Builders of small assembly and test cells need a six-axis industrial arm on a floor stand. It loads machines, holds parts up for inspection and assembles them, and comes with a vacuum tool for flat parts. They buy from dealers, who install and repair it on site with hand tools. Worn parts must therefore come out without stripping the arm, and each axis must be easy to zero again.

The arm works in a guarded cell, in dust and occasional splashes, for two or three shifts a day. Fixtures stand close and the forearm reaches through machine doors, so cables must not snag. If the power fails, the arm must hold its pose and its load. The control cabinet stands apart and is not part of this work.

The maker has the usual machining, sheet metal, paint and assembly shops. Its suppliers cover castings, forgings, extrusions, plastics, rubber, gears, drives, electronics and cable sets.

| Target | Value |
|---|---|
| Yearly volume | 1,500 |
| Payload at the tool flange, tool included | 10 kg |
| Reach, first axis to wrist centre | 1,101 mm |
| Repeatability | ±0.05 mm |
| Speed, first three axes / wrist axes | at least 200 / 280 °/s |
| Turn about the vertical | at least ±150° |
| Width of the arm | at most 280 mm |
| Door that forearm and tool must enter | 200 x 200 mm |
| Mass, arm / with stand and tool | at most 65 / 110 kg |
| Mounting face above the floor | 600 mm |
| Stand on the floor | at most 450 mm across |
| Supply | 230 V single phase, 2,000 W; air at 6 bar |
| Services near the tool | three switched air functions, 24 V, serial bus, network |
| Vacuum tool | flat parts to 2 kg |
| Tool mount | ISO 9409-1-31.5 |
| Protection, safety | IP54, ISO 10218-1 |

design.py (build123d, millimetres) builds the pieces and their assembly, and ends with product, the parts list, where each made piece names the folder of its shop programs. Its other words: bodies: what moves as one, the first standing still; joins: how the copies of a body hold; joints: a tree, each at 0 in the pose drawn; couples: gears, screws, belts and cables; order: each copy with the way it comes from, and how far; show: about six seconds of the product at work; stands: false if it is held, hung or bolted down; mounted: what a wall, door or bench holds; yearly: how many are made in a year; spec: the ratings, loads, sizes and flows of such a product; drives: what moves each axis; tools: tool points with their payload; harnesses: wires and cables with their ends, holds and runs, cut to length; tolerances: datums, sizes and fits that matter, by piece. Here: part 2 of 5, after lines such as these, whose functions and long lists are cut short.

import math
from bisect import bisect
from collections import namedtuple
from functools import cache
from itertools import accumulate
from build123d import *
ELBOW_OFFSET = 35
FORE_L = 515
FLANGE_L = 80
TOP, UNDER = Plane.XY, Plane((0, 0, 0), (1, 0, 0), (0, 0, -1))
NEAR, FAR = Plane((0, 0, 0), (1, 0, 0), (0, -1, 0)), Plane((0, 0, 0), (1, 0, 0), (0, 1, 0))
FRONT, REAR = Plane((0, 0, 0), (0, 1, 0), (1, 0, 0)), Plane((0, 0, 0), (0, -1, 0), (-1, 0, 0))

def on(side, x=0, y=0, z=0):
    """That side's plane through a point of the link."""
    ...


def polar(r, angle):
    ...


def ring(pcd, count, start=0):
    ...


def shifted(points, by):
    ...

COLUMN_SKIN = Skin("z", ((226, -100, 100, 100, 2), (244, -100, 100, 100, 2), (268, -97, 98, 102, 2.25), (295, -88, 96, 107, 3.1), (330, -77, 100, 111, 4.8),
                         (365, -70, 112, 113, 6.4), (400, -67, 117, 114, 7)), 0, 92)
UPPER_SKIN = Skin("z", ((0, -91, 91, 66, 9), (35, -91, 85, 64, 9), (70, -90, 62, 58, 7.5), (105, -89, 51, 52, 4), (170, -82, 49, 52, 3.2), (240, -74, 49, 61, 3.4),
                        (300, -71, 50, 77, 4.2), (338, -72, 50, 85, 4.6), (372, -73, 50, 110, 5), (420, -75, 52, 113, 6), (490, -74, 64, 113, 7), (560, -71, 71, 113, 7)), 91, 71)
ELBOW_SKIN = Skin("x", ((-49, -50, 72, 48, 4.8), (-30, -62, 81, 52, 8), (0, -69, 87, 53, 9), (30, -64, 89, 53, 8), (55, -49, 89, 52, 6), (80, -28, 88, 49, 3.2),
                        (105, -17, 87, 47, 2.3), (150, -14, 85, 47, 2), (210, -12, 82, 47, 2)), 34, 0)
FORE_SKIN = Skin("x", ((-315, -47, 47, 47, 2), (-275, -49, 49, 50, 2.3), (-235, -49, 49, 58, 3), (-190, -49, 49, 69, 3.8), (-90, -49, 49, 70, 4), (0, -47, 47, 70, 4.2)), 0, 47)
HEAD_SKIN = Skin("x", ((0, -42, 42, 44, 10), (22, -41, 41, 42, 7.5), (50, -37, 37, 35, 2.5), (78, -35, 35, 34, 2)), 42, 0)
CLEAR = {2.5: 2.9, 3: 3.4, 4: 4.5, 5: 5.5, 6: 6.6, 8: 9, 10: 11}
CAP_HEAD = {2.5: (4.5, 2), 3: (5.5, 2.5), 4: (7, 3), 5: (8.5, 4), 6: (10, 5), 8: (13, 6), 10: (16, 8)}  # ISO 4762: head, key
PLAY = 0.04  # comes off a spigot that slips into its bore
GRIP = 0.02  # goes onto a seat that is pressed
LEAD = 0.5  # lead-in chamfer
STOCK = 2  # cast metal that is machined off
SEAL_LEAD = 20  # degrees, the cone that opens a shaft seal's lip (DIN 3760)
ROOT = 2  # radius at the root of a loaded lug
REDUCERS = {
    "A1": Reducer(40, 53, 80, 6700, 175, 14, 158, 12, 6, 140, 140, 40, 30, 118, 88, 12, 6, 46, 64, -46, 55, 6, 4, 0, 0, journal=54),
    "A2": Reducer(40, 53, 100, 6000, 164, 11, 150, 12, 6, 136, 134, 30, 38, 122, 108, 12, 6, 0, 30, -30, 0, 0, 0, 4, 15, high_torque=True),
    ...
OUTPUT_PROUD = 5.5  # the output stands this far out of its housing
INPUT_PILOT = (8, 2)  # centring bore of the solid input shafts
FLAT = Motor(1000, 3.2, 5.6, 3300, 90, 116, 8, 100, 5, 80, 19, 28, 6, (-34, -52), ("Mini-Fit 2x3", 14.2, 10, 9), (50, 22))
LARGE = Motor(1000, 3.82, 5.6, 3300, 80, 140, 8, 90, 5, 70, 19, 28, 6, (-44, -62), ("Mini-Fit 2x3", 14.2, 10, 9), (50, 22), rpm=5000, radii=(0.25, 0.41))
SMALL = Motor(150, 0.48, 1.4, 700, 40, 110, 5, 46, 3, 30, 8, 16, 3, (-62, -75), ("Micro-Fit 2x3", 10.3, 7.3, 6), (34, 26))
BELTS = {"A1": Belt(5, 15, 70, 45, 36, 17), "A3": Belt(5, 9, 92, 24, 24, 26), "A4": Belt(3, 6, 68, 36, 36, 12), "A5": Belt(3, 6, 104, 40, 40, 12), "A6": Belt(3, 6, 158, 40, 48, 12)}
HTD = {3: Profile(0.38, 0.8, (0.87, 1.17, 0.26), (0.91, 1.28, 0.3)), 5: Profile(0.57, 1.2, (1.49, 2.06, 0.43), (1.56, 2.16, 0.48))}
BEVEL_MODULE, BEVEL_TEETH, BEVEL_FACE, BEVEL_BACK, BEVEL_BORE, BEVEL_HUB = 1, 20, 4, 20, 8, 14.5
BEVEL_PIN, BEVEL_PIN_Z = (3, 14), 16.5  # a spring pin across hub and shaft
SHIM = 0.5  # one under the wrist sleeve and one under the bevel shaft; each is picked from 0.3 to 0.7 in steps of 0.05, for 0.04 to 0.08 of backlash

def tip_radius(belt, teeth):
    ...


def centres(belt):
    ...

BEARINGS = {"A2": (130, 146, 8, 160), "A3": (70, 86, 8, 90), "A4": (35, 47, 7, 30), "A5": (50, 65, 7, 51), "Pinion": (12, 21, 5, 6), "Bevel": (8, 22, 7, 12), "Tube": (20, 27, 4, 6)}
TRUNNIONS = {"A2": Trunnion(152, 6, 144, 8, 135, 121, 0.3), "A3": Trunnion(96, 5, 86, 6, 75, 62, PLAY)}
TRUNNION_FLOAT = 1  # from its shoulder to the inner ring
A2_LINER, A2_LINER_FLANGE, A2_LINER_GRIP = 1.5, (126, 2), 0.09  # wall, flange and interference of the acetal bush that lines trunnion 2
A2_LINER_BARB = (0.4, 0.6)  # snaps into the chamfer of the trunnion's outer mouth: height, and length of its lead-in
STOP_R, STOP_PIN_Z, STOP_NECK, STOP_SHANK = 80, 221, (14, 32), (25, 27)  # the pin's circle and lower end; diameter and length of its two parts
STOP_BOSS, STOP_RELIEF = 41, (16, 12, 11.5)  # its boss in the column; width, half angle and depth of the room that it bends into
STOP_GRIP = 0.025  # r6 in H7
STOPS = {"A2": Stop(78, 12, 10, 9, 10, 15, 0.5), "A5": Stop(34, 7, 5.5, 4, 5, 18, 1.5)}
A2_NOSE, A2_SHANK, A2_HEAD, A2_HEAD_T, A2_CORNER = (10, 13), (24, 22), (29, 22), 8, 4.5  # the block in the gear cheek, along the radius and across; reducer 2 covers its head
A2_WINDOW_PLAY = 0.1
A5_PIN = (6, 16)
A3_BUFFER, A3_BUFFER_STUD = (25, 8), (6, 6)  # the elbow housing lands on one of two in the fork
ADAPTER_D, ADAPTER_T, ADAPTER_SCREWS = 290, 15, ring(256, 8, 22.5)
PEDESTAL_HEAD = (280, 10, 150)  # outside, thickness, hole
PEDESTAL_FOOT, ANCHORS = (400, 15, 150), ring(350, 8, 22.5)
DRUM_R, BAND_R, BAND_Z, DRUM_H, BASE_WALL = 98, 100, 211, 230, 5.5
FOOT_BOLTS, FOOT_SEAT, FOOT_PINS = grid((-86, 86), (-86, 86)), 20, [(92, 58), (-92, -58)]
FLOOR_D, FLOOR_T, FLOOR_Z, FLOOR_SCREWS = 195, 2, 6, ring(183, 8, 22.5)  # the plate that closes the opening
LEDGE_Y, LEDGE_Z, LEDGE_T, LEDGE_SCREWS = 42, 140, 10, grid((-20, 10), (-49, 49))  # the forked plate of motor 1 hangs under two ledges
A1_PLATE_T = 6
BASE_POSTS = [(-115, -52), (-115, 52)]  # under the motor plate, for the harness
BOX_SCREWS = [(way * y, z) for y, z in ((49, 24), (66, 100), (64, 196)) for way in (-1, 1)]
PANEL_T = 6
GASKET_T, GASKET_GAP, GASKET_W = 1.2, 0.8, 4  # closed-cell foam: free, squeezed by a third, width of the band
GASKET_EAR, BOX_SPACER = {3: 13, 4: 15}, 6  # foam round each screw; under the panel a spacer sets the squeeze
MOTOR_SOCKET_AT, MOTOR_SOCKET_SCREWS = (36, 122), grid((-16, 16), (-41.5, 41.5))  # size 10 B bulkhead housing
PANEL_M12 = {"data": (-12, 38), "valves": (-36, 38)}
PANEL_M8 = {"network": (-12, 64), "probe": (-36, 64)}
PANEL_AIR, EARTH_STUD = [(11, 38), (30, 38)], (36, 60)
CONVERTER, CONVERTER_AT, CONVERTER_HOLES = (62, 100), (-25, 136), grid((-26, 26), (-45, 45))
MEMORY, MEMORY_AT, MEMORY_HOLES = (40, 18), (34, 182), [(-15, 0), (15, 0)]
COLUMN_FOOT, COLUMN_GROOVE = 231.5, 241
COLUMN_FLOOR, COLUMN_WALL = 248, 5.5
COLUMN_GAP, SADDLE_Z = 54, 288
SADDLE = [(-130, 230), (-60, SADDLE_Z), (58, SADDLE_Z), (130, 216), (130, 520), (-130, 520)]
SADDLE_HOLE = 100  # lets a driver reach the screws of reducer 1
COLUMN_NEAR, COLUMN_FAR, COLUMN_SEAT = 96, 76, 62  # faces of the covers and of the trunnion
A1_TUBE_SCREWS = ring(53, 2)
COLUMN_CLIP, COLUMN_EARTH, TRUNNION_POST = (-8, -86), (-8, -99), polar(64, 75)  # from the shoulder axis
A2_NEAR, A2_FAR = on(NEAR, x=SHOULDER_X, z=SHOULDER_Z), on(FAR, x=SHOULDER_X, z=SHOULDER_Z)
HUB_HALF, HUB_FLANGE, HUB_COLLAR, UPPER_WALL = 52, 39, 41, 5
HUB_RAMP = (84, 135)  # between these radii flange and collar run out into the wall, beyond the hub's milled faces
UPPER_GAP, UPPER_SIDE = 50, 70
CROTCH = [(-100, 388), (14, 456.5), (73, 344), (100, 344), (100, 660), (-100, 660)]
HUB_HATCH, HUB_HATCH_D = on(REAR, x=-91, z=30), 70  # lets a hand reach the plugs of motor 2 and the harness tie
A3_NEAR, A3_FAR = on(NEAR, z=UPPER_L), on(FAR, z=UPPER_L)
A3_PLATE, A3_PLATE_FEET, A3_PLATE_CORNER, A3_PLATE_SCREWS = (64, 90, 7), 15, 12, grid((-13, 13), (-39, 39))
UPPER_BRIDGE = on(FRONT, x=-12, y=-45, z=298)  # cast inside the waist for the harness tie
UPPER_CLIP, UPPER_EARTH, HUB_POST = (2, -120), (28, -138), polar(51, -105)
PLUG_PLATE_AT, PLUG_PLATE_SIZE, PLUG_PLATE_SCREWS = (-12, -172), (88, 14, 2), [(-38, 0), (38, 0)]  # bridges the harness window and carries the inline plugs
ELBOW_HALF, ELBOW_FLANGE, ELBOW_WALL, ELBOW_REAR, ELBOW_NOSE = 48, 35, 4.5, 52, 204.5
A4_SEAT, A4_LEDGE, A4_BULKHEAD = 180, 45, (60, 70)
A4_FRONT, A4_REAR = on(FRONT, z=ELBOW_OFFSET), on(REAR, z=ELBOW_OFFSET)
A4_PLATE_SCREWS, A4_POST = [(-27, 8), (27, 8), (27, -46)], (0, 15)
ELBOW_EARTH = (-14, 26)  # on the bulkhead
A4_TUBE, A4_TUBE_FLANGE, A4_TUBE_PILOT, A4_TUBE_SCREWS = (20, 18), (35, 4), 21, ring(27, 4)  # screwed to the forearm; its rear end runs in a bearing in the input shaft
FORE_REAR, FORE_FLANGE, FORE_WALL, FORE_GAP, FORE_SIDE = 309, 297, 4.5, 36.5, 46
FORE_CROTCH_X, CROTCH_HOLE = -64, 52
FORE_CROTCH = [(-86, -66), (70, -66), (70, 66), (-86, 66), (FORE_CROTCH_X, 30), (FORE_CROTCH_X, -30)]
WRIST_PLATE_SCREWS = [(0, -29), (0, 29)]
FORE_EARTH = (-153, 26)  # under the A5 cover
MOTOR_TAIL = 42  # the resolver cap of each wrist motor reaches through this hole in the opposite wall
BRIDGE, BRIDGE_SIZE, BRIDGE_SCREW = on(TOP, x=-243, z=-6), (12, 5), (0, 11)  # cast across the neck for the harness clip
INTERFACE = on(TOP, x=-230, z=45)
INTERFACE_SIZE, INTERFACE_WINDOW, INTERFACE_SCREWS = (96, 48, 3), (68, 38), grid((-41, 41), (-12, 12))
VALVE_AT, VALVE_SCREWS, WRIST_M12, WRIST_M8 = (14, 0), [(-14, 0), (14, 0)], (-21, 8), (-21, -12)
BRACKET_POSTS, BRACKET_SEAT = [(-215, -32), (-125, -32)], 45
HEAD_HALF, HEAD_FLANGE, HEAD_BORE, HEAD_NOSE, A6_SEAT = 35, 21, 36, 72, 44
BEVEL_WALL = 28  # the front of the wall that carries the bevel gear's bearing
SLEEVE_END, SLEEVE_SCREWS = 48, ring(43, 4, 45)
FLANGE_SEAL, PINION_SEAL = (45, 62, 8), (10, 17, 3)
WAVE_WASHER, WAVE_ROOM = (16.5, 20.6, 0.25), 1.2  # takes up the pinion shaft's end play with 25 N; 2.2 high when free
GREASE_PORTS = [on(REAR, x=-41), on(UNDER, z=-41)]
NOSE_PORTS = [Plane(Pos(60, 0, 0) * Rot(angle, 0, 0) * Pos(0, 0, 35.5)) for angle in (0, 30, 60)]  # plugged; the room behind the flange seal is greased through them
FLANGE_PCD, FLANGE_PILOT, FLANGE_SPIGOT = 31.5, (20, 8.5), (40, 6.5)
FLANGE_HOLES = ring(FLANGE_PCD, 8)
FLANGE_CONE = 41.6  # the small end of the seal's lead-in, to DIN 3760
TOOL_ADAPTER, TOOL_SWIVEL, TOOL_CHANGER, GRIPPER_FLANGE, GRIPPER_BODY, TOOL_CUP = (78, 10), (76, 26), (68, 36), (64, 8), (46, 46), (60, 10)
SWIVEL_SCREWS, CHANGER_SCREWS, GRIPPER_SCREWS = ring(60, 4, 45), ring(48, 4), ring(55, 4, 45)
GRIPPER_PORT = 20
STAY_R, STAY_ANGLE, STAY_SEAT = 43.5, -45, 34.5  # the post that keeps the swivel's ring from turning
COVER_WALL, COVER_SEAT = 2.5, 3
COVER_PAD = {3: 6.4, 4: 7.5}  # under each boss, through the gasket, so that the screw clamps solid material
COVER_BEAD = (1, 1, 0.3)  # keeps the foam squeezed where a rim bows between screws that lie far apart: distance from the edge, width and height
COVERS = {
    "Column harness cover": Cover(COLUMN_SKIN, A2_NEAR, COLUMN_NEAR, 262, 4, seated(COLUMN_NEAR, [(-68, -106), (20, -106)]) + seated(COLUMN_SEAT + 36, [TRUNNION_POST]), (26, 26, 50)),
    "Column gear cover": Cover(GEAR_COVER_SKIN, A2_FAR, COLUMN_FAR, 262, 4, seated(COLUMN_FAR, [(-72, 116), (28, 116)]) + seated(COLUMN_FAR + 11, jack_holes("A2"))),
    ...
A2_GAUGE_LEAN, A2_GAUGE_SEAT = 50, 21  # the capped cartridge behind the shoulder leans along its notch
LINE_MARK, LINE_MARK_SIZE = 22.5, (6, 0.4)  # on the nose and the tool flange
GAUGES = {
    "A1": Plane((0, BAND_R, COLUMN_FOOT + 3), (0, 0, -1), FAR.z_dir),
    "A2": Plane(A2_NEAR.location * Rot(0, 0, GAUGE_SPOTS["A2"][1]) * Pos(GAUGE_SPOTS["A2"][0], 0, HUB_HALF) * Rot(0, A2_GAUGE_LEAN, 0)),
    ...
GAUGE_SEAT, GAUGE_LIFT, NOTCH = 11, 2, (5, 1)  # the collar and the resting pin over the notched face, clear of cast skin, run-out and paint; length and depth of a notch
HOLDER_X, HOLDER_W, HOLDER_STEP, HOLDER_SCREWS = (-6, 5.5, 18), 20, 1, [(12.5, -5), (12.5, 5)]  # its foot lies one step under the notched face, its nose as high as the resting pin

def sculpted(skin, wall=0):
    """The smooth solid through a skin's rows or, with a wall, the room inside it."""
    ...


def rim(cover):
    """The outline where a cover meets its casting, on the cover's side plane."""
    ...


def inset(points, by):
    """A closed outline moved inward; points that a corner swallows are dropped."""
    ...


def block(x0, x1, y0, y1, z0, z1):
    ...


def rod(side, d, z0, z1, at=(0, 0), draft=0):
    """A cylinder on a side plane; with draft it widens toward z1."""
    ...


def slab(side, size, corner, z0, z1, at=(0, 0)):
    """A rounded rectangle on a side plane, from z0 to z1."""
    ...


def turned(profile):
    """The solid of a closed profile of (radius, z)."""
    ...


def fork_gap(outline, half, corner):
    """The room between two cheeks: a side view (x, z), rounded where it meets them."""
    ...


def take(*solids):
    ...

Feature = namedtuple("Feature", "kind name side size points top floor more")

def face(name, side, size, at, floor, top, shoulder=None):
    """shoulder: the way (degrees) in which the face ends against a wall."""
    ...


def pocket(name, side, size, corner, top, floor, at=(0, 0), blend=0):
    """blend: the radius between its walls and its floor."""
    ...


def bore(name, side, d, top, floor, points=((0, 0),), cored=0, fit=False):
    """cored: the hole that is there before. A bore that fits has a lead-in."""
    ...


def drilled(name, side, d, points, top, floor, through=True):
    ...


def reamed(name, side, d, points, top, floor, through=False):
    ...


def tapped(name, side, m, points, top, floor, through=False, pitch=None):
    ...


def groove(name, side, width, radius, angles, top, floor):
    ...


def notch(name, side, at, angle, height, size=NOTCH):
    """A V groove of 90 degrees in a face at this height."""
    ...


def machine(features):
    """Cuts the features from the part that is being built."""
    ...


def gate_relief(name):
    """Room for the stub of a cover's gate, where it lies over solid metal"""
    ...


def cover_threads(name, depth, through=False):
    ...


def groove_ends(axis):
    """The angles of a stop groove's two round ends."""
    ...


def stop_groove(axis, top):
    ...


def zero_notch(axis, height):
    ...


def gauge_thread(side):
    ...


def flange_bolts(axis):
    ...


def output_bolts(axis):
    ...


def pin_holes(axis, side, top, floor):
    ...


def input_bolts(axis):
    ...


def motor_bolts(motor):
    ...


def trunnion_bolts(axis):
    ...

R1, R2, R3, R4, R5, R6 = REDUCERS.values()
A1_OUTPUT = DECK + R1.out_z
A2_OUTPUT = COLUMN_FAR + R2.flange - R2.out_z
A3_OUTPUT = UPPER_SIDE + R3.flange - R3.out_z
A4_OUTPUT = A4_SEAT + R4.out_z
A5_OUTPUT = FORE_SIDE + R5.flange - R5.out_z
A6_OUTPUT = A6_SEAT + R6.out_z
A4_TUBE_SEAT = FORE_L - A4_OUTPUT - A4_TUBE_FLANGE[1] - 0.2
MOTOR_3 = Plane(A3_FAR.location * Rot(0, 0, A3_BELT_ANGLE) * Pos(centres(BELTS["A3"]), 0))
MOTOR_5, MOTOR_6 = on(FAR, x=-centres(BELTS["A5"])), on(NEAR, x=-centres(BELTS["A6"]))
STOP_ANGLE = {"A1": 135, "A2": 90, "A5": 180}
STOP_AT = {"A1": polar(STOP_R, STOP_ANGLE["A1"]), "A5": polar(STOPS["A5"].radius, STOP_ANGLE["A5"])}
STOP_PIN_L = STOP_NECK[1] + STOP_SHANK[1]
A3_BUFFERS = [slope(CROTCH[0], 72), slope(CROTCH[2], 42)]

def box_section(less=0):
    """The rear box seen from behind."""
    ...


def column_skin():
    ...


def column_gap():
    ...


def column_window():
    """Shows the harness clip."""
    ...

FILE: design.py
def column_room():
    roof = [(x, z - COLUMN_WALL - (abs(x) > 100) * 3) for x, z in SADDLE]
    with BuildPart() as room:
        add(sculpted(COLUMN_SKIN, COLUMN_WALL))
        add(block(-200, 200, 8 - COLUMN_NEAR, COLUMN_SEAT, COLUMN_FLOOR, 600), mode=Mode.INTERSECT)
        take(Pos(0, 10, 0) * fork_gap(roof, COLUMN_SEAT + STOCK + 10, 5))
        take(rod(TOP, STOP_BOSS, COLUMN_FLOOR - 1, SADDLE_Z, STOP_AT["A1"]), rod(GAUGES["A2"], 22, 0, 2 * A2_GAUGE_SEAT))
        add(column_window())
        add(rod(TOP, SADDLE_HOLE, SADDLE_Z - 20, SADDLE_Z + 8))
    return room.part


def a2_window(size, top, floor):
    """Size, corner, top, floor and place of a pocket for the stop block, straight under the shoulder axis."""
    return (size[1] + A2_WINDOW_PLAY, size[0] + A2_WINDOW_PLAY), A2_CORNER, top, floor, (0, STOPS["A2"].radius + (size[0] - A2_NOSE[0]) / 2)


COLUMN_FEATURES = [
    face("gear side", A2_FAR, (230, 240), (-12, 18), COLUMN_FAR, 130, 90),
    bore("seat of reducer 2", A2_FAR, R2.body, COLUMN_FAR, COLUMN_GAP - 1, cored=R2.body - 4, fit=True),
    tapped("reducer 2", A2_FAR, R2.m, flange_bolts("A2"), COLUMN_FAR, COLUMN_FAR - 16),
    pocket("head of the stop block", A2_FAR, *a2_window(A2_HEAD, COLUMN_FAR, COLUMN_FAR - A2_HEAD_T - A2_WINDOW_PLAY)),
    pocket("stop block", A2_FAR, *a2_window(A2_SHANK, COLUMN_FAR - A2_HEAD_T, COLUMN_GAP - 1)),
    cover_threads("Column gear cover", 9),
    gate_relief("Column gear cover"),
    face("harness side", A2_NEAR, (230, 240), (-12, -18), COLUMN_NEAR, 130, -90),
    bore("trunnion face", A2_NEAR, 154, COLUMN_NEAR, COLUMN_SEAT, cored=150),
    bore("trunnion seat", A2_NEAR, TRUNNIONS["A2"].body, COLUMN_SEAT, COLUMN_GAP - 1, cored=131, fit=True),
    bore("clip face", A2_NEAR, 42, COLUMN_SEAT + STOCK + 1, COLUMN_SEAT, [(COLUMN_CLIP[0] - 10, COLUMN_CLIP[1])]),
    tapped("trunnion", A2_NEAR, 4, trunnion_bolts("A2"), COLUMN_SEAT, COLUMN_GAP, True),
    tapped("harness clip", A2_NEAR, 5, [COLUMN_CLIP], COLUMN_SEAT, COLUMN_GAP, True),
    tapped("earth post", A2_NEAR, 4, [COLUMN_EARTH], COLUMN_SEAT, COLUMN_GAP, True),
    cover_threads("Column harness cover", 9, True),
    gate_relief("Column harness cover"),
    face("foot", UNDER, (204, 204), (0, 0), -COLUMN_FOOT, 10 - COLUMN_FOOT),
    bore("seat on reducer 1", UNDER, R1.out_d, -COLUMN_FOOT, -A1_OUTPUT, cored=40, fit=True),
    bore("cable tube", UNDER, R1.bore - 2, -A1_OUTPUT, -COLUMN_FLOOR - 1, cored=40, fit=True),
    groove("room for the stop pin to bend", UNDER, STOP_RELIEF[0], STOP_R, [way * STOP_RELIEF[1] - STOP_ANGLE["A1"] for way in (-1, 1)], -COLUMN_FOOT, -COLUMN_FOOT - STOP_RELIEF[2]),
    drilled("reducer 1", UNDER, CLEAR[R1.out_m], output_bolts("A1"), -A1_OUTPUT, -COLUMN_FLOOR),
    pin_holes("A1", UNDER, -A1_OUTPUT, -COLUMN_FLOOR),
    tapped("cable tube's flange", UNDER, 3, A1_TUBE_SCREWS, -A1_OUTPUT, -COLUMN_FLOOR, True),
    bore("stop pin", UNDER, STOP_SHANK[0], -COLUMN_FOOT, -STOP_PIN_Z - STOP_PIN_L, [polar(STOP_R, -STOP_ANGLE["A1"])], fit=True),
    notch("zero notch", GAUGES["A1"], (-0.5, 0), 0, 0),
    bore("gauge seat", GAUGES["A2"], 14, A2_GAUGE_SEAT + 14, A2_GAUGE_SEAT),
    tapped("gauge cartridge", GAUGES["A2"], 8, [(0, 0)], A2_GAUGE_SEAT, A2_GAUGE_SEAT - 8),
    drilled("gauge pin", GAUGES["A2"], CLEAR[3], [(0, 0)], A2_GAUGE_SEAT - 10, 0),
]


def make_column():
    with BuildPart() as column:
        add(column_skin())
        take(column_gap(), column_room())
        machine(COLUMN_FEATURES)
    return column.part


# ---------------------------------------------------------------- upper arm
def upper_arm_gap():
    return fork_gap(CROTCH, UPPER_GAP, 5)


def upper_arm_windows():
    """Motor 3 goes in on the gear side, the harness comes out on the other, and the hatch lies behind the hub."""
    through = UPPER_SIDE - 21, UPPER_SIDE + 10
    return [slab(MOTOR_3, (72, 64), 18, *through, (4, 0)), slab(NEAR, (60, 86), 16, *through, (-12, 371)), rod(HUB_HATCH, HUB_HATCH_D, -12, 15)]


def upper_arm_room():
    wall, flanges = UPPER_SIDE - 9, ((NEAR, HUB_COLLAR), (FAR, HUB_FLANGE - STOCK))
    with BuildPart() as room:
        add(sculpted(UPPER_SKIN, UPPER_WALL))
        add(fork_gap([(-110, -110), (110, -110), (110, 260), (11.5, 448), (-110, 375)], wall, 3), mode=Mode.INTERSECT)
        take(*[side.location * turned([(0, flange), (HUB_RAMP[0], flange), (HUB_RAMP[1], HUB_HALF + 4), (0, HUB_HALF + 30)]).rotate(Axis.Z, 20) for side, flange in flanges])
        take(slab(UPPER_BRIDGE, (50, 36), 9, -3, 3, (-25, 0)) - slab(UPPER_BRIDGE, (40, 26), 4, -4, 4, (-25, 0)))
        add(upper_arm_windows())
    return room.part


UPPER_ARM_FEATURES = [
    face("belt side", A3_FAR, (160, 340), (0, 90), UPPER_SIDE, 130, 90),
    face("hub, gear side", FAR, (212, 210), (0, -5), HUB_HALF, 70),
    bore("seat of reducer 3", A3_FAR, R3.body, UPPER_SIDE, UPPER_GAP - 1, cored=R3.body - 4, fit=True),
    tapped("reducer 3", A3_FAR, R3.m, flange_bolts("A3"), UPPER_SIDE, UPPER_SIDE - 13),
    tapped("motor plate", MOTOR_3, 5, A3_PLATE_SCREWS, UPPER_SIDE, UPPER_SIDE - 13, True),
    cover_threads("Arm belt cover", 11),
    gate_relief("Arm belt cover"),
    bore("seat on reducer 2", FAR, R2.out_d, HUB_HALF, A2_OUTPUT, cored=74, fit=True),
    bore("window of motor 2", FAR, LARGE.side - 2, A2_OUTPUT, HUB_FLANGE - 3, cored=74),
    pocket("corners of the window", FAR, (LARGE.side + 1, LARGE.side + 1), 4.5, A2_OUTPUT, HUB_FLANGE - 1),
    stop_groove("A2", HUB_HALF),
    pin_holes("A2", FAR, A2_OUTPUT, HUB_FLANGE - STOCK),
    drilled("reducer 2", FAR, CLEAR[R2.out_m], output_bolts("A2"), A2_OUTPUT, HUB_FLANGE - STOCK),
    tapped("harness post", FAR, 6, [HUB_POST], A2_OUTPUT, HUB_FLANGE - STOCK, True),
    face("harness side", A3_NEAR, (160, 340), (0, -90), UPPER_SIDE, 130, -90),
    face("hub, harness side", NEAR, (212, 210), (0, 5), HUB_HALF, 70),
    bore("trunnion seat", A3_NEAR, TRUNNIONS["A3"].body, UPPER_SIDE, UPPER_GAP - 1, cored=71, fit=True),
    tapped("trunnion", A3_NEAR, 4, trunnion_bolts("A3"), UPPER_SIDE, UPPER_SIDE - 9),
    tapped("harness clip", A3_NEAR, 5, [UPPER_CLIP], UPPER_SIDE, UPPER_SIDE - 14),
    tapped("earth", A3_NEAR, 4, [UPPER_EARTH], UPPER_SIDE, UPPER_SIDE - 10),
    tapped("plug plate", A3_NEAR, 4, shifted(PLUG_PLATE_SCREWS, PLUG_PLATE_AT), UPPER_SIDE, UPPER_SIDE - 10, True),
    cover_threads("Arm harness cover", 11),
    gate_relief("Arm harness cover"),
    bore("bearing seat", NEAR, BEARINGS["A2"][1] - GRIP, HUB_HALF, HUB_HALF - BEARINGS["A2"][2], cored=134, fit=True),
    bore("way in for motor 2", NEAR, 140, HUB_HALF - BEARINGS["A2"][2], HUB_FLANGE - 3, cored=134),
    bore("motor face", NEAR, 137, STOCK + 1 - HUB_FLANGE, -HUB_FLANGE, cored=74),
    zero_notch("A2", HUB_HALF),
    bore("gauge seat", GAUGES["A3"], 14, UPPER_SIDE - ELBOW_HALF, GAUGE_SEAT),
    gauge_thread(GAUGES["A3"]),
    *[tapped("buffer", seat, A3_BUFFER_STUD[0], [(0, 0)], 0, -7, True) for seat in A3_BUFFERS],
]


def make_upper_arm():
    with BuildPart() as arm:
        add(sculpted(UPPER_SKIN))
        take(upper_arm_gap())
        machine(f for f in UPPER_ARM_FEATURES if f.kind == "face")
        take(upper_arm_room())
        machine(f for f in UPPER_ARM_FEATURES if f.kind != "face")
    return arm.part


# ---------------------------------------------------------------- elbow housing
def elbow_room():
    wall = ELBOW_FLANGE - STOCK
    with BuildPart() as room:
        add(sculpted(ELBOW_SKIN, ELBOW_WALL))
        add(block(-ELBOW_REAR - 8, A4_SEAT - 14, -60, 60, -90, 110), mode=Mode.INTERSECT)
        with BuildSketch(TOP.offset(-90)):  # side walls, the ledges for the plate of motor 4, and the bulkhead
            half = [(-80, wall), (A4_LEDGE - STOCK, wall), (A4_LEDGE - STOCK, 22), (A4_BULKHEAD[0], 22), (A4_BULKHEAD[0], 0), (A4_BULKHEAD[1], 0), (A4_BULKHEAD[1], 70), (-80, 70)]
            Polygon(*half, align=None)
            mirror(about=Plane.XZ)
        extrude(amount=200, mode=Mode.SUBTRACT)
        add(rod(A4_FRONT, BEARINGS["A4"][1] - 2 * STOCK, A4_BULKHEAD[0] - 1, A4_BULKHEAD[1] + 1))
    return room.part

ELBOW_FEATURES = [
    face("gear side", FAR, (170, 180), (20, -10), ELBOW_HALF, 60),
    bore("seat on reducer 3", FAR, R3.out_d, ELBOW_HALF, A3_OUTPUT, fit=True),
    pin_holes("A3", FAR, A3_OUTPUT, ELBOW_FLANGE - STOCK),
    notch("zero notch", FAR, (FORE_L + GAUGES["A4"].origin.X, -ELBOW_OFFSET), 0, GAUGES["A4"].origin.Y),
    drilled("reducer 3", FAR, CLEAR[R3.out_m], output_bolts("A3"), A3_OUTPUT, ELBOW_FLANGE - STOCK),
    face("harness side", NEAR, (170, 180), (20, 10), ELBOW_HALF, 60),
    bore("bearing seat", NEAR, BEARINGS["A3"][1] - GRIP, ELBOW_HALF, ELBOW_HALF - BEARINGS["A3"][2], cored=76, fit=True),
    bore("way in for the screws", NEAR, 80, ELBOW_HALF - BEARINGS["A3"][2], ELBOW_FLANGE - 3, cored=76),
    bore("screw face", NEAR, 68, STOCK + 1 - ELBOW_FLANGE, -ELBOW_FLANGE),
    face("rear face", REAR, (110, 140), (0, 10), ELBOW_REAR, 90),
    pocket("ledges", A4_REAR, (65, 86), 11, STOCK + 1 - A4_LEDGE, -A4_LEDGE, (0, -21)),
    bore("bearing seat", A4_REAR, BEARINGS["A4"][1], -A4_LEDGE, -A4_BULKHEAD[1] - 1, cored=43, fit=True),
    tapped("motor plate", A4_REAR, 4, A4_PLATE_SCREWS, -A4_LEDGE, -A4_LEDGE - 10),
    cover_threads("Elbow cover", 6),
    gate_relief("Elbow cover"),
    face("nose", A4_FRONT, (100, 100), (0, 0), ELBOW_NOSE, ELBOW_NOSE + 10),
    bore("flange of reducer 4", A4_FRONT, R4.od + 0.5, ELBOW_NOSE, A4_SEAT, cored=83),
    bore("seat of reducer 4", A4_FRONT, R4.body, A4_SEAT, A4_SEAT - 15, cored=R4.body - 4, fit=True),
    tapped("reducer 4", A4_FRONT, R4.m, flange_bolts("A4"), A4_SEAT, A4_SEAT - 10),
    tapped("earth post", A4_REAR, 4, [ELBOW_EARTH], -A4_BULKHEAD[0], -A4_BULKHEAD[1], True),
    zero_notch("A3", ELBOW_HALF),
]


def make_elbow_housing():
    with BuildPart() as elbow:
        add(sculpted(ELBOW_SKIN))
        machine(f for f in ELBOW_FEATURES if f.kind == "face")
        take(elbow_room())
        machine(f for f in ELBOW_FEATURES if f.kind != "face")
    return elbow.part


# ---------------------------------------------------------------- forearm
def forearm_gap():
    return fork_gap(FORE_CROTCH, FORE_GAP, 3)


def forearm_windows():
    """For the valves, both ends of motors 6 and 5, and the driver that reaches the screws of reducer 4."""
    through = FORE_SIDE - 12, FORE_SIDE + 10
    return [slab(INTERFACE, INTERFACE_WINDOW, 5, -12, 20), slab(NEAR, (72, 44), 4, *through, (-165, 0)), slab(FAR, (66, 44), 4, *through, (-106, 0)),
            rod(FAR, MOTOR_TAIL, *through, (MOTOR_6.origin.X, 0)), rod(NEAR, MOTOR_TAIL, *through, (MOTOR_5.origin.X, 0)),
            rod(FRONT, CROTCH_HOLE, FORE_CROTCH_X - 10, FORE_CROTCH_X + 5)]


def forearm_room():
    wall = FORE_SIDE - 6
    front = [(x - FORE_WALL - (abs(z) > 40), z) for x, z in FORE_CROTCH[-1:-4:-1]]
    with BuildPart() as room:
        add(sculpted(FORE_SKIN, FORE_WALL))
        add(fork_gap([(-FORE_FLANGE, 66), (-FORE_FLANGE, -66), (front[2][0], -66), *front], wall, 3), mode=Mode.INTERSECT)
        take(slab(TOP, (168, 100), 5, 37, 60, (-199, 0)))  # pad under the interface plate and the bracket
        take(slab(BRIDGE, (BRIDGE_SIZE[0], 120), 2, -BRIDGE_SIZE[1], STOCK))
        for name in ("Forearm A5 cover", "Forearm A6 cover"):
            take([rod(COVERS[name].side, 11, wall - 6, wall + 1, (u, v + math.copysign(1, v))) for u, v, _ in COVERS[name].screws if u < FORE_CROTCH_X])
    return room.part


FOREARM_FEATURES = [
    face("A5 side", FAR, (270, 104), (-81, 0), FORE_SIDE, 80, 180),
    bore("seat of reducer 5", FAR, R5.body, FORE_SIDE, FORE_GAP - 1, cored=54, fit=True),
    tapped("reducer 5", FAR, R5.m, flange_bolts("A5"), FORE_SIDE, FORE_GAP, True),
    reamed("stop pin", FAR, A5_PIN[0], [STOP_AT["A5"]], FORE_SIDE, FORE_GAP, True),
    tapped("motor plate", MOTOR_5, 4, WRIST_PLATE_SCREWS, FORE_SIDE, FORE_SIDE - 7, True),
    cover_threads("Forearm A5 cover", 6),
    face("A6 side", NEAR, (270, 104), (-81, 0), FORE_SIDE, 80, 180),
    bore("bearing seat", NEAR, BEARINGS["A5"][1], FORE_SIDE, FORE_GAP - 1, cored=61, fit=True),
    tapped("motor plate", MOTOR_6, 4, WRIST_PLATE_SCREWS, FORE_SIDE, FORE_SIDE - 7, True),
    cover_threads("Forearm A6 cover", 6),
    face("rear face", REAR, (100, 100), (0, 0), FORE_REAR, FORE_REAR + 10),
    bore("seat on reducer 4", REAR, R4.out_d, FORE_REAR, FORE_L - A4_OUTPUT, fit=True),
    bore("cable tube's flange", REAR, A4_TUBE_FLANGE[0] + 1, FORE_L - A4_OUTPUT, A4_TUBE_SEAT),
    bore("cable tube", REAR, A4_TUBE_PILOT, A4_TUBE_SEAT, FORE_FLANGE - 1, fit=True),
    drilled("cable tube's screws", REAR, CLEAR[3], A4_TUBE_SCREWS, A4_TUBE_SEAT, FORE_FLANGE),
    pin_holes("A4", REAR, FORE_L - A4_OUTPUT, FORE_FLANGE),
    drilled("reducer 4", REAR, CLEAR[R4.out_m], output_bolts("A4"), FORE_L - A4_OUTPUT, FORE_FLANGE),
    pocket("seat of the interface plate", INTERFACE, (INTERFACE_SIZE[0] + 1, INTERFACE_SIZE[1] + 1), 8.5, 6, 0),
    tapped("interface plate", INTERFACE, 3, INTERFACE_SCREWS, 0, -8, True),
    pocket("seat of the harness clip", BRIDGE, (20, 36), 7, STOCK + 1, 0),
    tapped("harness clip", BRIDGE, 5, [BRIDGE_SCREW], 0, -BRIDGE_SIZE[1], True),
    bore("post seats", TOP, 11, BRACKET_SEAT + 5, BRACKET_SEAT, BRACKET_POSTS),
    tapped("bracket posts", TOP, 5, BRACKET_POSTS, BRACKET_SEAT, BRACKET_SEAT - 9, True),
    tapped("earth", FAR, 4, [FORE_EARTH], FORE_SIDE, FORE_SIDE - 7, True),
    pocket("seat of the gauge holder", GAUGES["A4"], (24, 40), 4.5, 3, -HOLDER_STEP, (HOLDER_X[2] - 11, 0)),
    tapped("gauge holder", GAUGES["A4"], 3, HOLDER_SCREWS, -HOLDER_STEP, -7.5),
    gauge_thread(GAUGES["A5"]),
]


def make_forearm():
    with BuildPart() as forearm:
        add(sculpted(FORE_SKIN))
        take(forearm_gap())
        machine(f for f in FOREARM_FEATURES if f.kind == "face")
        take(forearm_room(), forearm_windows())
        machine(f for f in FOREARM_FEATURES if f.kind != "face")
    return forearm.part


# ---------------------------------------------------------------- wrist head
def head_room():
    with BuildPart() as room:
        add(rod(FAR, 66, -24, HEAD_FLANGE - STOCK))
        fillet(room.edges().filter_by(GeomType.CIRCLE), 5)
        split(bisect_by=FRONT.offset(BEVEL_BACK), keep=Keep.BOTTOM)  # the wall that carries the bevel gear's bearing
    return room.part


HEAD_FEATURES = [
    face("gear side", FAR, (110, 96), (5, 0), HEAD_HALF, 50),
    bore("room for reducer 5", FAR, R5.body + 1, HEAD_HALF, A5_OUTPUT + 4),
    bore("seat on reducer 5", FAR, R5.out_d, A5_OUTPUT + 4, A5_OUTPUT, fit=True),
    stop_groove("A5", HEAD_HALF),
    groove("open side of the stop groove", FAR, 6, (R5.body + 1) / 2, groove_ends("A5"), HEAD_HALF, A5_OUTPUT + 4),
    pin_holes("A5", FAR, A5_OUTPUT, HEAD_FLANGE - STOCK),
    drilled("reducer 5", FAR, CLEAR[R5.out_m], output_bolts("A5"), A5_OUTPUT, HEAD_FLANGE - STOCK),
    face("sleeve side", NEAR, (110, 96), (5, 0), HEAD_HALF, 50),
    bore("sleeve seat", NEAR, HEAD_BORE, HEAD_HALF, 23, cored=32, fit=True),
    bore("screw face", NEAR, HEAD_BORE - 0.5, STOCK + 1 - HEAD_FLANGE, -HEAD_FLANGE),
    tapped("sleeve", NEAR, 3, SLEEVE_SCREWS, HEAD_HALF, 24, True),
    face("nose", FRONT, (76, 76), (0, 0), HEAD_NOSE, HEAD_NOSE + 10),
    bore("seal seat", FRONT, FLANGE_SEAL[1], HEAD_NOSE, HEAD_NOSE - FLANGE_SEAL[2], cored=57, fit=True),
    bore("flange of reducer 6", FRONT, R6.od + 0.3, HEAD_NOSE - FLANGE_SEAL[2], A6_SEAT, cored=57),
    bore("seat of reducer 6", FRONT, R6.body, A6_SEAT, A6_SEAT - R6.depth - 1, cored=28, fit=True),
    bore("way in for the bevel gear", FRONT, 32, A6_SEAT - R6.depth - 1, BEVEL_WALL, cored=28),
    bore("bearing seat", FRONT, BEARINGS["Bevel"][1], BEVEL_WALL, BEVEL_BACK - 1, cored=18, fit=True),
    tapped("reducer 6", FRONT, R6.m, flange_bolts("A6"), A6_SEAT, A6_SEAT - 7.5),
    bore("seat of the stay", FRONT, 12, HEAD_NOSE - 10, STAY_SEAT, [polar(STAY_R, STAY_ANGLE)]),
    tapped("stay", FRONT, 4, [polar(STAY_R, STAY_ANGLE)], STAY_SEAT, STAY_SEAT - 7),
    zero_notch("A5", HEAD_HALF),
    notch("line mark", FRONT, polar(33.5, LINE_MARK), LINE_MARK, HEAD_NOSE, LINE_MARK_SIZE),
    *[tapped("grease port", port, 6, [(0, 0)], 2, -9, True) for port in GREASE_PORTS],
    *[tapped("grease port", port, 4, [(0, 0)], 3, -6, True) for port in NOSE_PORTS],
]


def make_wrist_head():
    with BuildPart() as head:
        add(sculpted(HEAD_SKIN))
        machine(HEAD_FEATURES)
        take(head_room())
    return head.part


# ---------------------------------------------------------------- covers and gaskets
def beyond(cover, low, back=0):
    """All that lies above height low on the cover's side and, with draft, past its edge."""
    if cover.edge is None:
        return cover.side.location * block(-200, 200, -200, 200, low, 200)
    way, first = cover.side.z_dir.Y, cover.edge + 0.5 + back
    corners = [(first + (h - cover.face) * math.tan(math.radians(8)), h) for h in (low, 200)] + [(900, 200), (900, low)]
    spot = (lambda s, h: (-200, way * h, s)) if cover.skin.along == "z" else (lambda s, h: (s, way * h, -200))
    return Solid.extrude(Face(Wire.make_polygon([spot(*c) for c in corners])), (400, 0, 0) if cover.skin.along == "z" else (0, 0, 400))


def cover_feet(cover):
    """Each screw's place, and the height at which its boss ends."""
    return [((u, v), seat + GASKET_GAP * (seat == cover.face)) for u, v, seat in cover.screws]


def cover_sides(cover):
    """A cover's outside with its screw wells, and the room under it with the bosses left out."""
    parting, well, side = cover.face + GASKET_GAP, CAP_HEAD[cover.m][0] + 1.5, cover.side
    feet, sky = cover_feet(cover), cover.face + 50
    with BuildPart() as outside:
        add(sculpted(cover.skin))
        add(beyond(cover, parting), mode=Mode.INTERSECT)
        take([rod(side, well, max(foot, parting) + COVER_SEAT, sky, at, 1.5) for at, foot in feet])
        take([rod(side, CLEAR[cover.m], max(foot, parting), sky, at) for at, foot in feet])
    with BuildPart() as room:
        add(sculpted(cover.skin, COVER_WALL))
        add(beyond(cover, parting, COVER_WALL), mode=Mode.INTERSECT)
        take(*[rod(side, well + 1.1 * cover.m, foot, sky, at, 1.5) if foot > parting else rod(side, well + 4.4, cover.face, sky, at, 1.5) for at, foot in feet])
    return outside.part, room.part


def cover_pads(cover):
    span = cover.face, cover.face + GASKET_GAP + 1
    return [rod(cover.side, COVER_PAD[cover.m], *span, (u, v)) - rod(cover.side, CLEAR[cover.m], *span, (u, v)) for u, v, seat in cover.screws if seat == cover.face]


def cover_beads(cover):
    if not cover.bead:
        return []
    edge, width, height = COVER_BEAD
    with BuildPart() as beads:
        with BuildSketch(cover.side.offset(cover.face + GASKET_GAP)):
            Polygon(*inset(rim(cover), edge), align=None)
            Polygon(*inset(rim(cover), edge + width), align=None, mode=Mode.SUBTRACT)
            for (u, v, _), short in zip(cover.screws, cover.bead):
                with Locations((u, v)):
                    Circle(short, mode=Mode.SUBTRACT)
        extrude(amount=height, dir=-cover.side.z_dir)
    return list(beads.solids())


def make_cover(name):
    outside, room = cover_sides(COVERS[name])
    with BuildPart() as cover:
        add(outside)
        take(room)
        add(cover_pads(COVERS[name]) + cover_beads(COVERS[name]))
    return cover.part


def gasket_outline(name):
    cover = COVERS[name]
    outline, hole = inset(rim(cover), 0.2), COVER_PAD[cover.m] + 0.2
    ears = [(u, v) for u, v, seat in cover.screws if seat == cover.face]
    with BuildSketch() as window:
        Polygon(*inset(outline, GASKET_W), align=None)
        for ear in ears:
            edge = min(outline, key=lambda p: math.dist(p, ear))
            with Locations(Location(ear, math.degrees(math.atan2(edge[1] - ear[1], edge[0] - ear[0])))):
                with Locations((10, 0)):
                    SlotCenterToCenter(20, GASKET_EAR[cover.m], mode=Mode.SUBTRACT)
    with BuildSketch() as gasket:
        Polygon(*outline, align=None)
        add(window.sketch.faces().sort_by(SortBy.AREA)[-1], mode=Mode.SUBTRACT)
        with Locations(ears):
            Circle(hole / 2, mode=Mode.SUBTRACT)
    return gasket.sketch


def make_gasket(name):
    with BuildPart() as gasket:
        extrude(gasket_outline(name), GASKET_T, dir=(0, 0, 1))
    return gasket.part


def box_gasket_outline():
    with BuildSketch() as gasket:
        add(box_section(1))
        add(box_section(BASE_WALL + 0.5), mode=Mode.SUBTRACT)
        with Locations(BOX_SCREWS):
            Circle(BOX_SPACER / 2 + 3)
            Circle(BOX_SPACER / 2, mode=Mode.SUBTRACT)
    return gasket.sketch


def make_box_gasket():
    with BuildPart() as gasket:
        extrude(box_gasket_outline(), GASKET_T, dir=(0, 0, 1))
    return gasket.part


# ---------------------------------------------------------------- turned pieces
# outside and inside: (radius, z) with z rising; features: what is milled and drilled afterwards.
Round = namedtuple("Round", "outside inside features")


def stepped(steps, edge=LEAD, inside=False):
    """A profile from (diameter, z from, z to) steps, chamfered at both ends; a cone joins steps that lie apart."""
    points, way = list(dict.fromkeys((d / 2, z) for d, z0, z1 in steps for z in (z0, z1))), edge if inside else -edge
    (r0, z0), (r1, z1) = points[0], points[-1]
    return [(r0 + way, z0), (r0, z0 + edge), *points[1:-1], (r1, z1 - edge), (r1 + way, z1)]


def seal_cone(small, track):
    """The length of a seal's lead-in."""
    return (track - small) / 2 / math.tan(math.radians(SEAL_LEAD))


def teeth(belt, count, top, floor):
    """HTD grooves round a pulley, the first one at 180 degrees."""
    return Feature("teeth", "belt grooves", TOP, HTD[belt.pitch].groove, [(0, 0)], top, floor, {"count": count, "radius": tip_radius(belt, count)})


def trunnion(axis, reach, more=()):
    """z = 0 is the face that it is screwed to; reach: from there to the bearing."""
    size, (seat, _, width, _) = TRUNNIONS[axis], BEARINGS[axis]
    end, shoulder = -reach - width, TRUNNION_FLOAT - reach
    return Round(stepped([(seat - PLAY, end, shoulder), (size.body - size.play, shoulder, 0), (size.flange, 0, size.thick)]), stepped([(size.bore, end, size.thick)], 1, True),
                 [drilled("screws", TOP, CLEAR[4], trunnion_bolts(axis), size.thick, 0), tapped("jacking screws", TOP, 4, ring(size.pcd, 2, 30), size.thick, 0, True), *more])


def liner_barb():
    """The outer end of the liner of trunnion 2: root, crest and tip."""
    r, (height, lead) = TRUNNIONS["A2"].bore / 2, A2_LINER_BARB
    return [(r + A2_LINER_GRIP / 2, A2_LINER_L - lead - height + A2_LINER_GRIP / 2), (r + height, A2_LINER_L - lead), (r, A2_LINER_L)]


def input_pilot(unit):
    return unit.bore + 4 if unit.bore else INPUT_PILOT[0]


def driven_pulley(axis, thick, sunk):
    """z = 0 lies on the reducer's input shaft."""
    unit, belt, spigot = REDUCERS[axis], BELTS[axis], LEAD - INPUT_PILOT[1]
    return Round(stepped([(input_pilot(unit) - PLAY, spigot, 0), (2 * tip_radius(belt, belt.driven), 0, thick)], 0.3), stepped([(unit.bore, spigot, thick)], 0.3, True) if unit.bore else [],
                 [bore("screw heads", TOP, CAP_HEAD[unit.in_m][0] + 0.5, thick, thick - sunk, input_bolts(axis)),
                  drilled("screws", TOP, CLEAR[unit.in_m], input_bolts(axis), thick - sunk, 0), teeth(belt, belt.driven, thick, 0)])


A4_INPUT, A4_FLANGE = A4_SEAT + R4.in_z, 5.5
A4_BEARING, A4_TEETH = A4_INPUT - A4_BULKHEAD[1] + 1, 102.5  # along the input shaft
A4_SHAFT_L, A4_TUBE_L, A4_TUBE_NOSE = 110, FORE_L - A4_TUBE_SEAT - A4_LEDGE - 2, FORE_FLANGE - A4_TUBE_SEAT
PINION_L, STUB_L = SLEEVE_END + 6, A6_SEAT + R6.in_z - SHIM  # from the wrist centre to each bevel shaft's end face
SLEEVE_L, SLEEVE_IN = SLEEVE_END - HEAD_HALF - SHIM, BEVEL_BACK - HEAD_HALF - SHIM
PINION_SEAT, BEVEL_SEAT = (BEARINGS[name][0] + GRIP / 4 for name in ("Pinion", "Bevel"))  # ground to k5, so that the turning inner rings grip
BEVEL_SHOULDER = BEVEL_BACK + BEARINGS["Bevel"][2] + LEAD
SLEEVE_BEARING, SLEEVE_SEAL, SLEEVE_WASHER = SLEEVE_IN + BEARINGS["Bevel"][2], SLEEVE_IN + 14, SLEEVE_L - BEARINGS["Pinion"][2] - WAVE_ROOM  # the floors of their seats
TUBE_BEARING = A4_SHAFT_L - BEARINGS["Tube"][2]
A2_LINER_L = COLUMN_SEAT - HUB_HALF + BEARINGS["A2"][2] + TRUNNIONS["A2"].thick
CROSS_HOLE = drilled("spring pin", FRONT, BEVEL_PIN[0], [(0, BEVEL_PIN_Z)], BEVEL_BORE / 2, -BEVEL_BORE / 2)
FLANGE_T, FLANGE_SKIRT = FLANGE_L - A6_OUTPUT, OUTPUT_PROUD - 0.5  # the skirt carries the seal's track back over the output
FLANGE_WEB, FLANGE_STEP = FLANGE_T - FLANGE_PILOT[1], FLANGE_T - FLANGE_SPIGOT[1]
GRIPPER_L = GRIPPER_FLANGE[1] + GRIPPER_BODY[1]
ROUNDS = {
    "A2 trunnion": trunnion("A2", COLUMN_SEAT - HUB_HALF, [tapped("cover post", TOP, 4, [TRUNNION_POST], 6, -3.5)]),
    "A2 liner": Round(stepped([(A2_LINER_FLANGE[0], -A2_LINER_FLANGE[1], 0), (TRUNNIONS["A2"].bore + A2_LINER_GRIP, 0, A2_LINER_L)])[:-2] + liner_barb(),
                      stepped([(TRUNNIONS["A2"].bore - 2 * A2_LINER, -A2_LINER_FLANGE[1], A2_LINER_L)], 0.7, True), []),
    "A1 stop pin": Round(stepped([(STOP_NECK[0], 0, STOP_NECK[1] - ROOT), (STOP_NECK[0] + ROOT, STOP_NECK[1], STOP_NECK[1]), (STOP_SHANK[0] + STOP_GRIP, STOP_NECK[1], STOP_PIN_L)], 1), [],
                         [drilled("air vent", TOP, 2.5, [(9.75, 0)], STOP_PIN_L, STOP_NECK[1])]),
    "A3 trunnion": trunnion("A3", UPPER_SIDE - ELBOW_HALF),
    "A1 pulley": driven_pulley("A1", 17, 5.5),
    "A3 pulley": driven_pulley("A3", 12, 4.5),
    "Wrist pulley": driven_pulley("A5", 8, 3.2),
    "A1 cable tube": Round(stepped([(R1.bore - 3, -107, -12), (R1.bore - 2.2, -12, 0), (62, 0, 4)]), stepped([(38, -107, 4)], 1.5, True),
                           [drilled("screws", TOP, CLEAR[3], A1_TUBE_SCREWS, 4, 0)]),
    "A4 cable tube": Round(stepped([(A4_TUBE_PILOT - PLAY, A4_TUBE_NOSE, 0), (A4_TUBE_FLANGE[0], 0, A4_TUBE_FLANGE[1]), (A4_TUBE[0] - PLAY, A4_TUBE_FLANGE[1], A4_TUBE_L)], 0.3),
                           stepped([(A4_TUBE[1], A4_TUBE_NOSE, A4_TUBE_L)], 0.3, True), [tapped("screws", UNDER, 3, A4_TUBE_SCREWS, 0, -A4_TUBE_FLANGE[1], True)]),
    "A4 input shaft": Round(stepped([(input_pilot(R4) - PLAY, -1.5, 0), (R4.in_d, 0, A4_FLANGE), (36.4, A4_FLANGE, A4_BEARING), (BEARINGS["A4"][0] + GRIP / 2, A4_BEARING, 98),
                                     (34.5, 98, A4_TEETH), (2 * tip_radius(BELTS["A4"], BELTS["A4"].driven), A4_TEETH, A4_SHAFT_L)], 0.3),
                            stepped([(R4.bore, -1.5, TUBE_BEARING), (BEARINGS["Tube"][1] - GRIP / 2, TUBE_BEARING, A4_SHAFT_L)], 0.3, True),
                            [drilled("screws", UNDER, CLEAR[3], input_bolts("A4"), 0, -A4_FLANGE), teeth(BELTS["A4"], BELTS["A4"].driven, A4_SHAFT_L, A4_TEETH)]),
    "Wrist sleeve": Round(stepped([(HEAD_BORE - PLAY, SLEEVE_IN, 0), (BEARINGS["A5"][0] + GRIP, 0, SLEEVE_L - 3), (54, SLEEVE_L - 3, SLEEVE_L)]),
                          stepped([(BEARINGS["Bevel"][1], SLEEVE_IN, SLEEVE_BEARING), (19, SLEEVE_BEARING, SLEEVE_BEARING + 2), (PINION_SEAL[1], SLEEVE_BEARING + 3.5, SLEEVE_SEAL),
                                   (15, SLEEVE_SEAL, SLEEVE_WASHER), (BEARINGS["Pinion"][1], SLEEVE_WASHER, SLEEVE_L)], 0.3, True),
                          [drilled("screws", TOP, CLEAR[3], SLEEVE_SCREWS, SLEEVE_L, 0)]),
    "Pinion shaft": Round(stepped([(BEVEL_BORE - GRIP, 9, BEVEL_BACK), (BEVEL_SEAT, BEVEL_BACK + LEAD, BEVEL_SHOULDER),
                                   (PINION_SEAL[0], BEVEL_SHOULDER + seal_cone(BEVEL_SEAT, PINION_SEAL[0]), SLEEVE_END - 7), (PINION_SEAT, SLEEVE_END - 5, SLEEVE_END),
                                   (14.5, SLEEVE_END, SLEEVE_END + 1), (R5.in_d, SLEEVE_END + 1, PINION_L)], 0.3), [],
                          [bore("pulley pilot", TOP, INPUT_PILOT[0], PINION_L, PINION_L - INPUT_PILOT[1], fit=True), tapped("pulley", TOP, 3, input_bolts("A5"), PINION_L, SLEEVE_END, True), CROSS_HOLE]),
    "Bevel shaft": Round(stepped([(BEVEL_BORE - GRIP, 9, BEVEL_BACK), (BEVEL_SEAT, BEVEL_BACK + LEAD, BEVEL_SHOULDER), (9.2, BEVEL_SHOULDER, STUB_L - 5),
                                  (R6.in_d, STUB_L - 5, STUB_L), (INPUT_PILOT[0] - PLAY, STUB_L, STUB_L + 2)], 0.3), [],
                         [drilled("screws", TOP, CLEAR[3], input_bolts("A6"), STUB_L, STUB_L - 5), CROSS_HOLE]),
    "Tool flange": Round(stepped([(FLANGE_SEAL[0], -FLANGE_SKIRT, FLANGE_STEP - seal_cone(FLANGE_CONE, FLANGE_SEAL[0])), (FLANGE_CONE, FLANGE_STEP, FLANGE_STEP),
                                  (FLANGE_SPIGOT[0] - PLAY / 2, FLANGE_STEP, FLANGE_T)]), [],
                         [bore("seat on reducer 6", UNDER, R6.out_d, FLANGE_SKIRT, 0, fit=True), pin_holes("A6", UNDER, 0, -5.5),
                          bore("centring bore", TOP, FLANGE_PILOT[0], FLANGE_T, FLANGE_WEB, fit=True), drilled("reducer 6", TOP, CLEAR[R6.out_m], output_bolts("A6"), FLANGE_WEB, 0),
                          tapped("tool", TOP, 5, FLANGE_HOLES[1:], FLANGE_T, FLANGE_T - 7), reamed("tool pin", TOP, 5, FLANGE_HOLES[:1], FLANGE_T, FLANGE_T - 6),
                          notch("line mark", TOP, polar(FLANGE_SPIGOT[0] / 2, LINE_MARK), LINE_MARK, FLANGE_T, LINE_MARK_SIZE)]),
    "Tool adapter": Round(stepped([(FLANGE_PILOT[0] - PLAY, -3, 0), (TOOL_ADAPTER[0], 0, TOOL_ADAPTER[1])]), [],
                          [bore("screw heads", TOP, 9.5, TOOL_ADAPTER[1], 4.5, FLANGE_HOLES[1::2]), bore("swivel pilot", TOP, 16, TOOL_ADAPTER[1], TOOL_ADAPTER[1] - 3, fit=True),
                           drilled("screws", TOP, CLEAR[5], FLANGE_HOLES[1::2], 4.5, 0), reamed("pin", TOP, 5, FLANGE_HOLES[:1], TOOL_ADAPTER[1], 0, True),
                           tapped("swivel", TOP, 4, SWIVEL_SCREWS, TOOL_ADAPTER[1], 0, True)]),
    "Gripper body": Round(stepped([(16 - PLAY, -2, 0), (GRIPPER_FLANGE[0], 0, GRIPPER_FLANGE[1]), (GRIPPER_BODY[0], GRIPPER_FLANGE[1], GRIPPER_L)]), [],
                          [drilled("screws", UNDER, CLEAR[4], GRIPPER_SCREWS, 0, -GRIPPER_FLANGE[1]), tapped("suction cup", TOP, 10, [(0, 0)], GRIPPER_L, GRIPPER_L - 11),
                           drilled("vacuum way", TOP, 5, [(0, 0)], GRIPPER_L - 14, GRIPPER_PORT - 4, False), bore("fitting's seat", on(NEAR, z=GRIPPER_PORT), 12, 23, 22),
                           tapped("fitting", on(NEAR, z=GRIPPER_PORT), 5, [(0, 0)], 22, 16), drilled("vacuum way", on(NEAR, z=GRIPPER_PORT), 3, [(0, 0)], 14.4, 0, False)]),
}


def make_round(name):
    outside, inside, features = ROUNDS[name]
    with BuildPart() as part:
        with BuildSketch(Plane.XZ):
            Polygon(*outside, *(inside[::-1] or [(0, outside[-1][1]), (0, outside[0][1])]), align=None)
        revolve(axis=Axis.Z)
        machine(features)
    return part.part


# ---------------------------------------------------------------- plates, brackets and tubes
# outline: a diameter, or corners with their radius; windows: (u, v, width, height, corner radius); features: drilled afterwards.
Plate = namedtuple("Plate", "thick outline corner windows features")


def box_corners(x0, x1, y0, y1):
    return [(x0, y0), (x1, y0), (x1, y1), (x0, y1)]


def rounds(d, points):
    return [(u, v, d, d, d / 2) for u, v in points]


def slots(m, points, along_u=0, along_v=0):
    return [(u, v, CLEAR[m] + along_u, CLEAR[m] + along_v, CLEAR[m] / 2) for u, v in points]

def motor_plate(motor, at, thick, outline, corner, windows, more=()):
    return Plate(thick, outline, corner, rounds(motor.pilot + 0.3, [at]) + windows, [tapped("motor", TOP, motor.m, shifted(motor_bolts(motor), at), thick, 0, True), *more])


BOARD_POSTS = shifted(CONVERTER_HOLES, CONVERTER_AT) + shifted(MEMORY_HOLES, MEMORY_AT)
# The plates of motors 1 and 4 are open to one side, so that they come out past the harness.
PLATES = {
    "Pedestal foot": Plate(PEDESTAL_FOOT[1], PEDESTAL_FOOT[0], 0, rounds(PEDESTAL_FOOT[2], [(0, 0)]), [drilled("anchors", TOP, CLEAR[10], ANCHORS, PEDESTAL_FOOT[1], 0)]),
    "Pedestal head": Plate(PEDESTAL_HEAD[1], PEDESTAL_HEAD[0], 0, rounds(PEDESTAL_HEAD[2], [(0, 0)]) + rounds(12, FOOT_BOLTS), [tapped("adapter plate", TOP, 8, ADAPTER_SCREWS, PEDESTAL_HEAD[1], 0, True)]),
    "Adapter plate": Plate(ADAPTER_T, ADAPTER_D, 0, [], [bore("screw heads", TOP, 14, ADAPTER_T, 6.5, ADAPTER_SCREWS), drilled("screws", TOP, CLEAR[8], ADAPTER_SCREWS, 6.5, 0),
                                                         tapped("robot", TOP, 10, FOOT_BOLTS, ADAPTER_T, 0, True), reamed("locating pins", TOP, 8, FOOT_PINS, ADAPTER_T, ADAPTER_T - 8)]),
    "Floor plate": Plate(FLOOR_T, FLOOR_D, 0, rounds(CLEAR[3], FLOOR_SCREWS), []),
    "A1 motor plate": motor_plate(FLAT, (-centres(BELTS["A1"]), 0), A1_PLATE_T, [(-122, -58), (22, -58), (22, -22), (-22, -22), (-22, 22), (22, 22), (22, 58), (-122, 58)], 8,
                                  slots(6, LEDGE_SCREWS, 4), [tapped("harness posts", TOP, 4, BASE_POSTS, A1_PLATE_T, 0, True)]),
    "Sleeve shim": Plate(SHIM, BEARINGS["A5"][0], 0, rounds(HEAD_BORE + 0.5, [(0, 0)]) + rounds(CLEAR[3], SLEEVE_SCREWS), []),
    "Bevel shim": Plate(SHIM, R6.in_d, 0, rounds(INPUT_PILOT[0] + 0.5, [(0, 0)]) + rounds(CLEAR[3], input_bolts("A6")), []),
    "A4 motor plate": motor_plate(SMALL, (0, -centres(BELTS["A4"])), 4, [(-21, -69), (21, -69), (21, -59), (32, -53), (32, 14), (22, 20), (-22, 20), (-32, 14), (-32, 1),
                                                                         (-20, 1), (-11, 10), (11, 10), (11, -13), (-21, -13)], 2,
                                  slots(4, A4_PLATE_SCREWS, 0, 2), [tapped("harness post", TOP, 4, [A4_POST], 4, 0, True)]),
    "Wrist motor plate": motor_plate(SMALL, (0, 0), 3, [(-22, -22), (-9, -35), (9, -35), (22, -22), (22, 22), (9, 35), (-9, 35), (-22, 22)], 4, slots(4, WRIST_PLATE_SCREWS, 4)),
    "Plug plate": Plate(PLUG_PLATE_SIZE[2], box_corners(*(way * size / 2 for size in PLUG_PLATE_SIZE[:2] for way in (-1, 1))), 4,
                        rounds(CLEAR[4], PLUG_PLATE_SCREWS) + [(u, 0, 2.5, 6, 1.25) for u in (-31, -13, 18)], []),  # slots for the ties
    "Connector panel": Plate(PANEL_T, [(-51, 13), (51, 13), (72, 75), (72, 204), (-72, 204), (-72, 75)], 13, [(*MOTOR_SOCKET_AT, 35, 65, 3)],
                             [drilled("screws", TOP, CLEAR[4], BOX_SCREWS, PANEL_T, 0),
                              tapped("motor socket", TOP, 4, shifted(MOTOR_SOCKET_SCREWS, MOTOR_SOCKET_AT), PANEL_T, 0, True), tapped("earth stud", TOP, 4, [EARTH_STUD], PANEL_T, 0, True),
                              tapped("board posts", TOP, 3, BOARD_POSTS, PANEL_T, 0, True), tapped("M12 sockets", TOP, 16, list(PANEL_M12.values()), PANEL_T, 0, True, 1),
                              tapped("M8 sockets and air unions", TOP, 10, [*PANEL_M8.values(), *PANEL_AIR], PANEL_T, 0, True, 1)]),
    "Interface plate": Plate(INTERFACE_SIZE[2], box_corners(*(way * size / 2 for size in INTERFACE_SIZE[:2] for way in (-1, 1))), 8.5,
                             [(*VALVE_AT, 19, 29, 2)] + rounds(CLEAR[3], INTERFACE_SCREWS + shifted(VALVE_SCREWS, VALVE_AT)),
                             [tapped("M12 socket", TOP, 16, [WRIST_M12], INTERFACE_SIZE[2], 0, True, 1), tapped("M8 socket", TOP, 10, [WRIST_M8], INTERFACE_SIZE[2], 0, True, 1)]),
}


def plate_outline(plate):
    with BuildSketch() as flat:
        if isinstance(plate.outline, list):
            Polygon(*plate.outline, align=None)
            fillet(vertices(), plate.corner)
        else:
            Circle(plate.outline / 2)
        for u, v, width, height, corner in plate.windows:
            with Locations((u, v)):
                if width == height == 2 * corner:
                    Circle(corner, mode=Mode.SUBTRACT)
                elif min(width, height) == 2 * corner:
                    SlotOverall(max(width, height), 2 * corner, rotation=90 * (height > width), mode=Mode.SUBTRACT)
                else:
                    RectangleRounded(width, height, corner, mode=Mode.SUBTRACT)
    return flat.sketch


def make_plate(name):
    with BuildPart() as plate:
        extrude(plate_outline(PLATES[name]), PLATES[name].thick, dir=(0, 0, 1))
        machine(PLATES[name].features)
    return plate.part


# Bent angles: the foot lies on z = 0 and runs along +y from the leg's back at y = 0; the inner radius is one thickness.
Angle = namedtuple("Angle", "thick length foot leg holes notches")
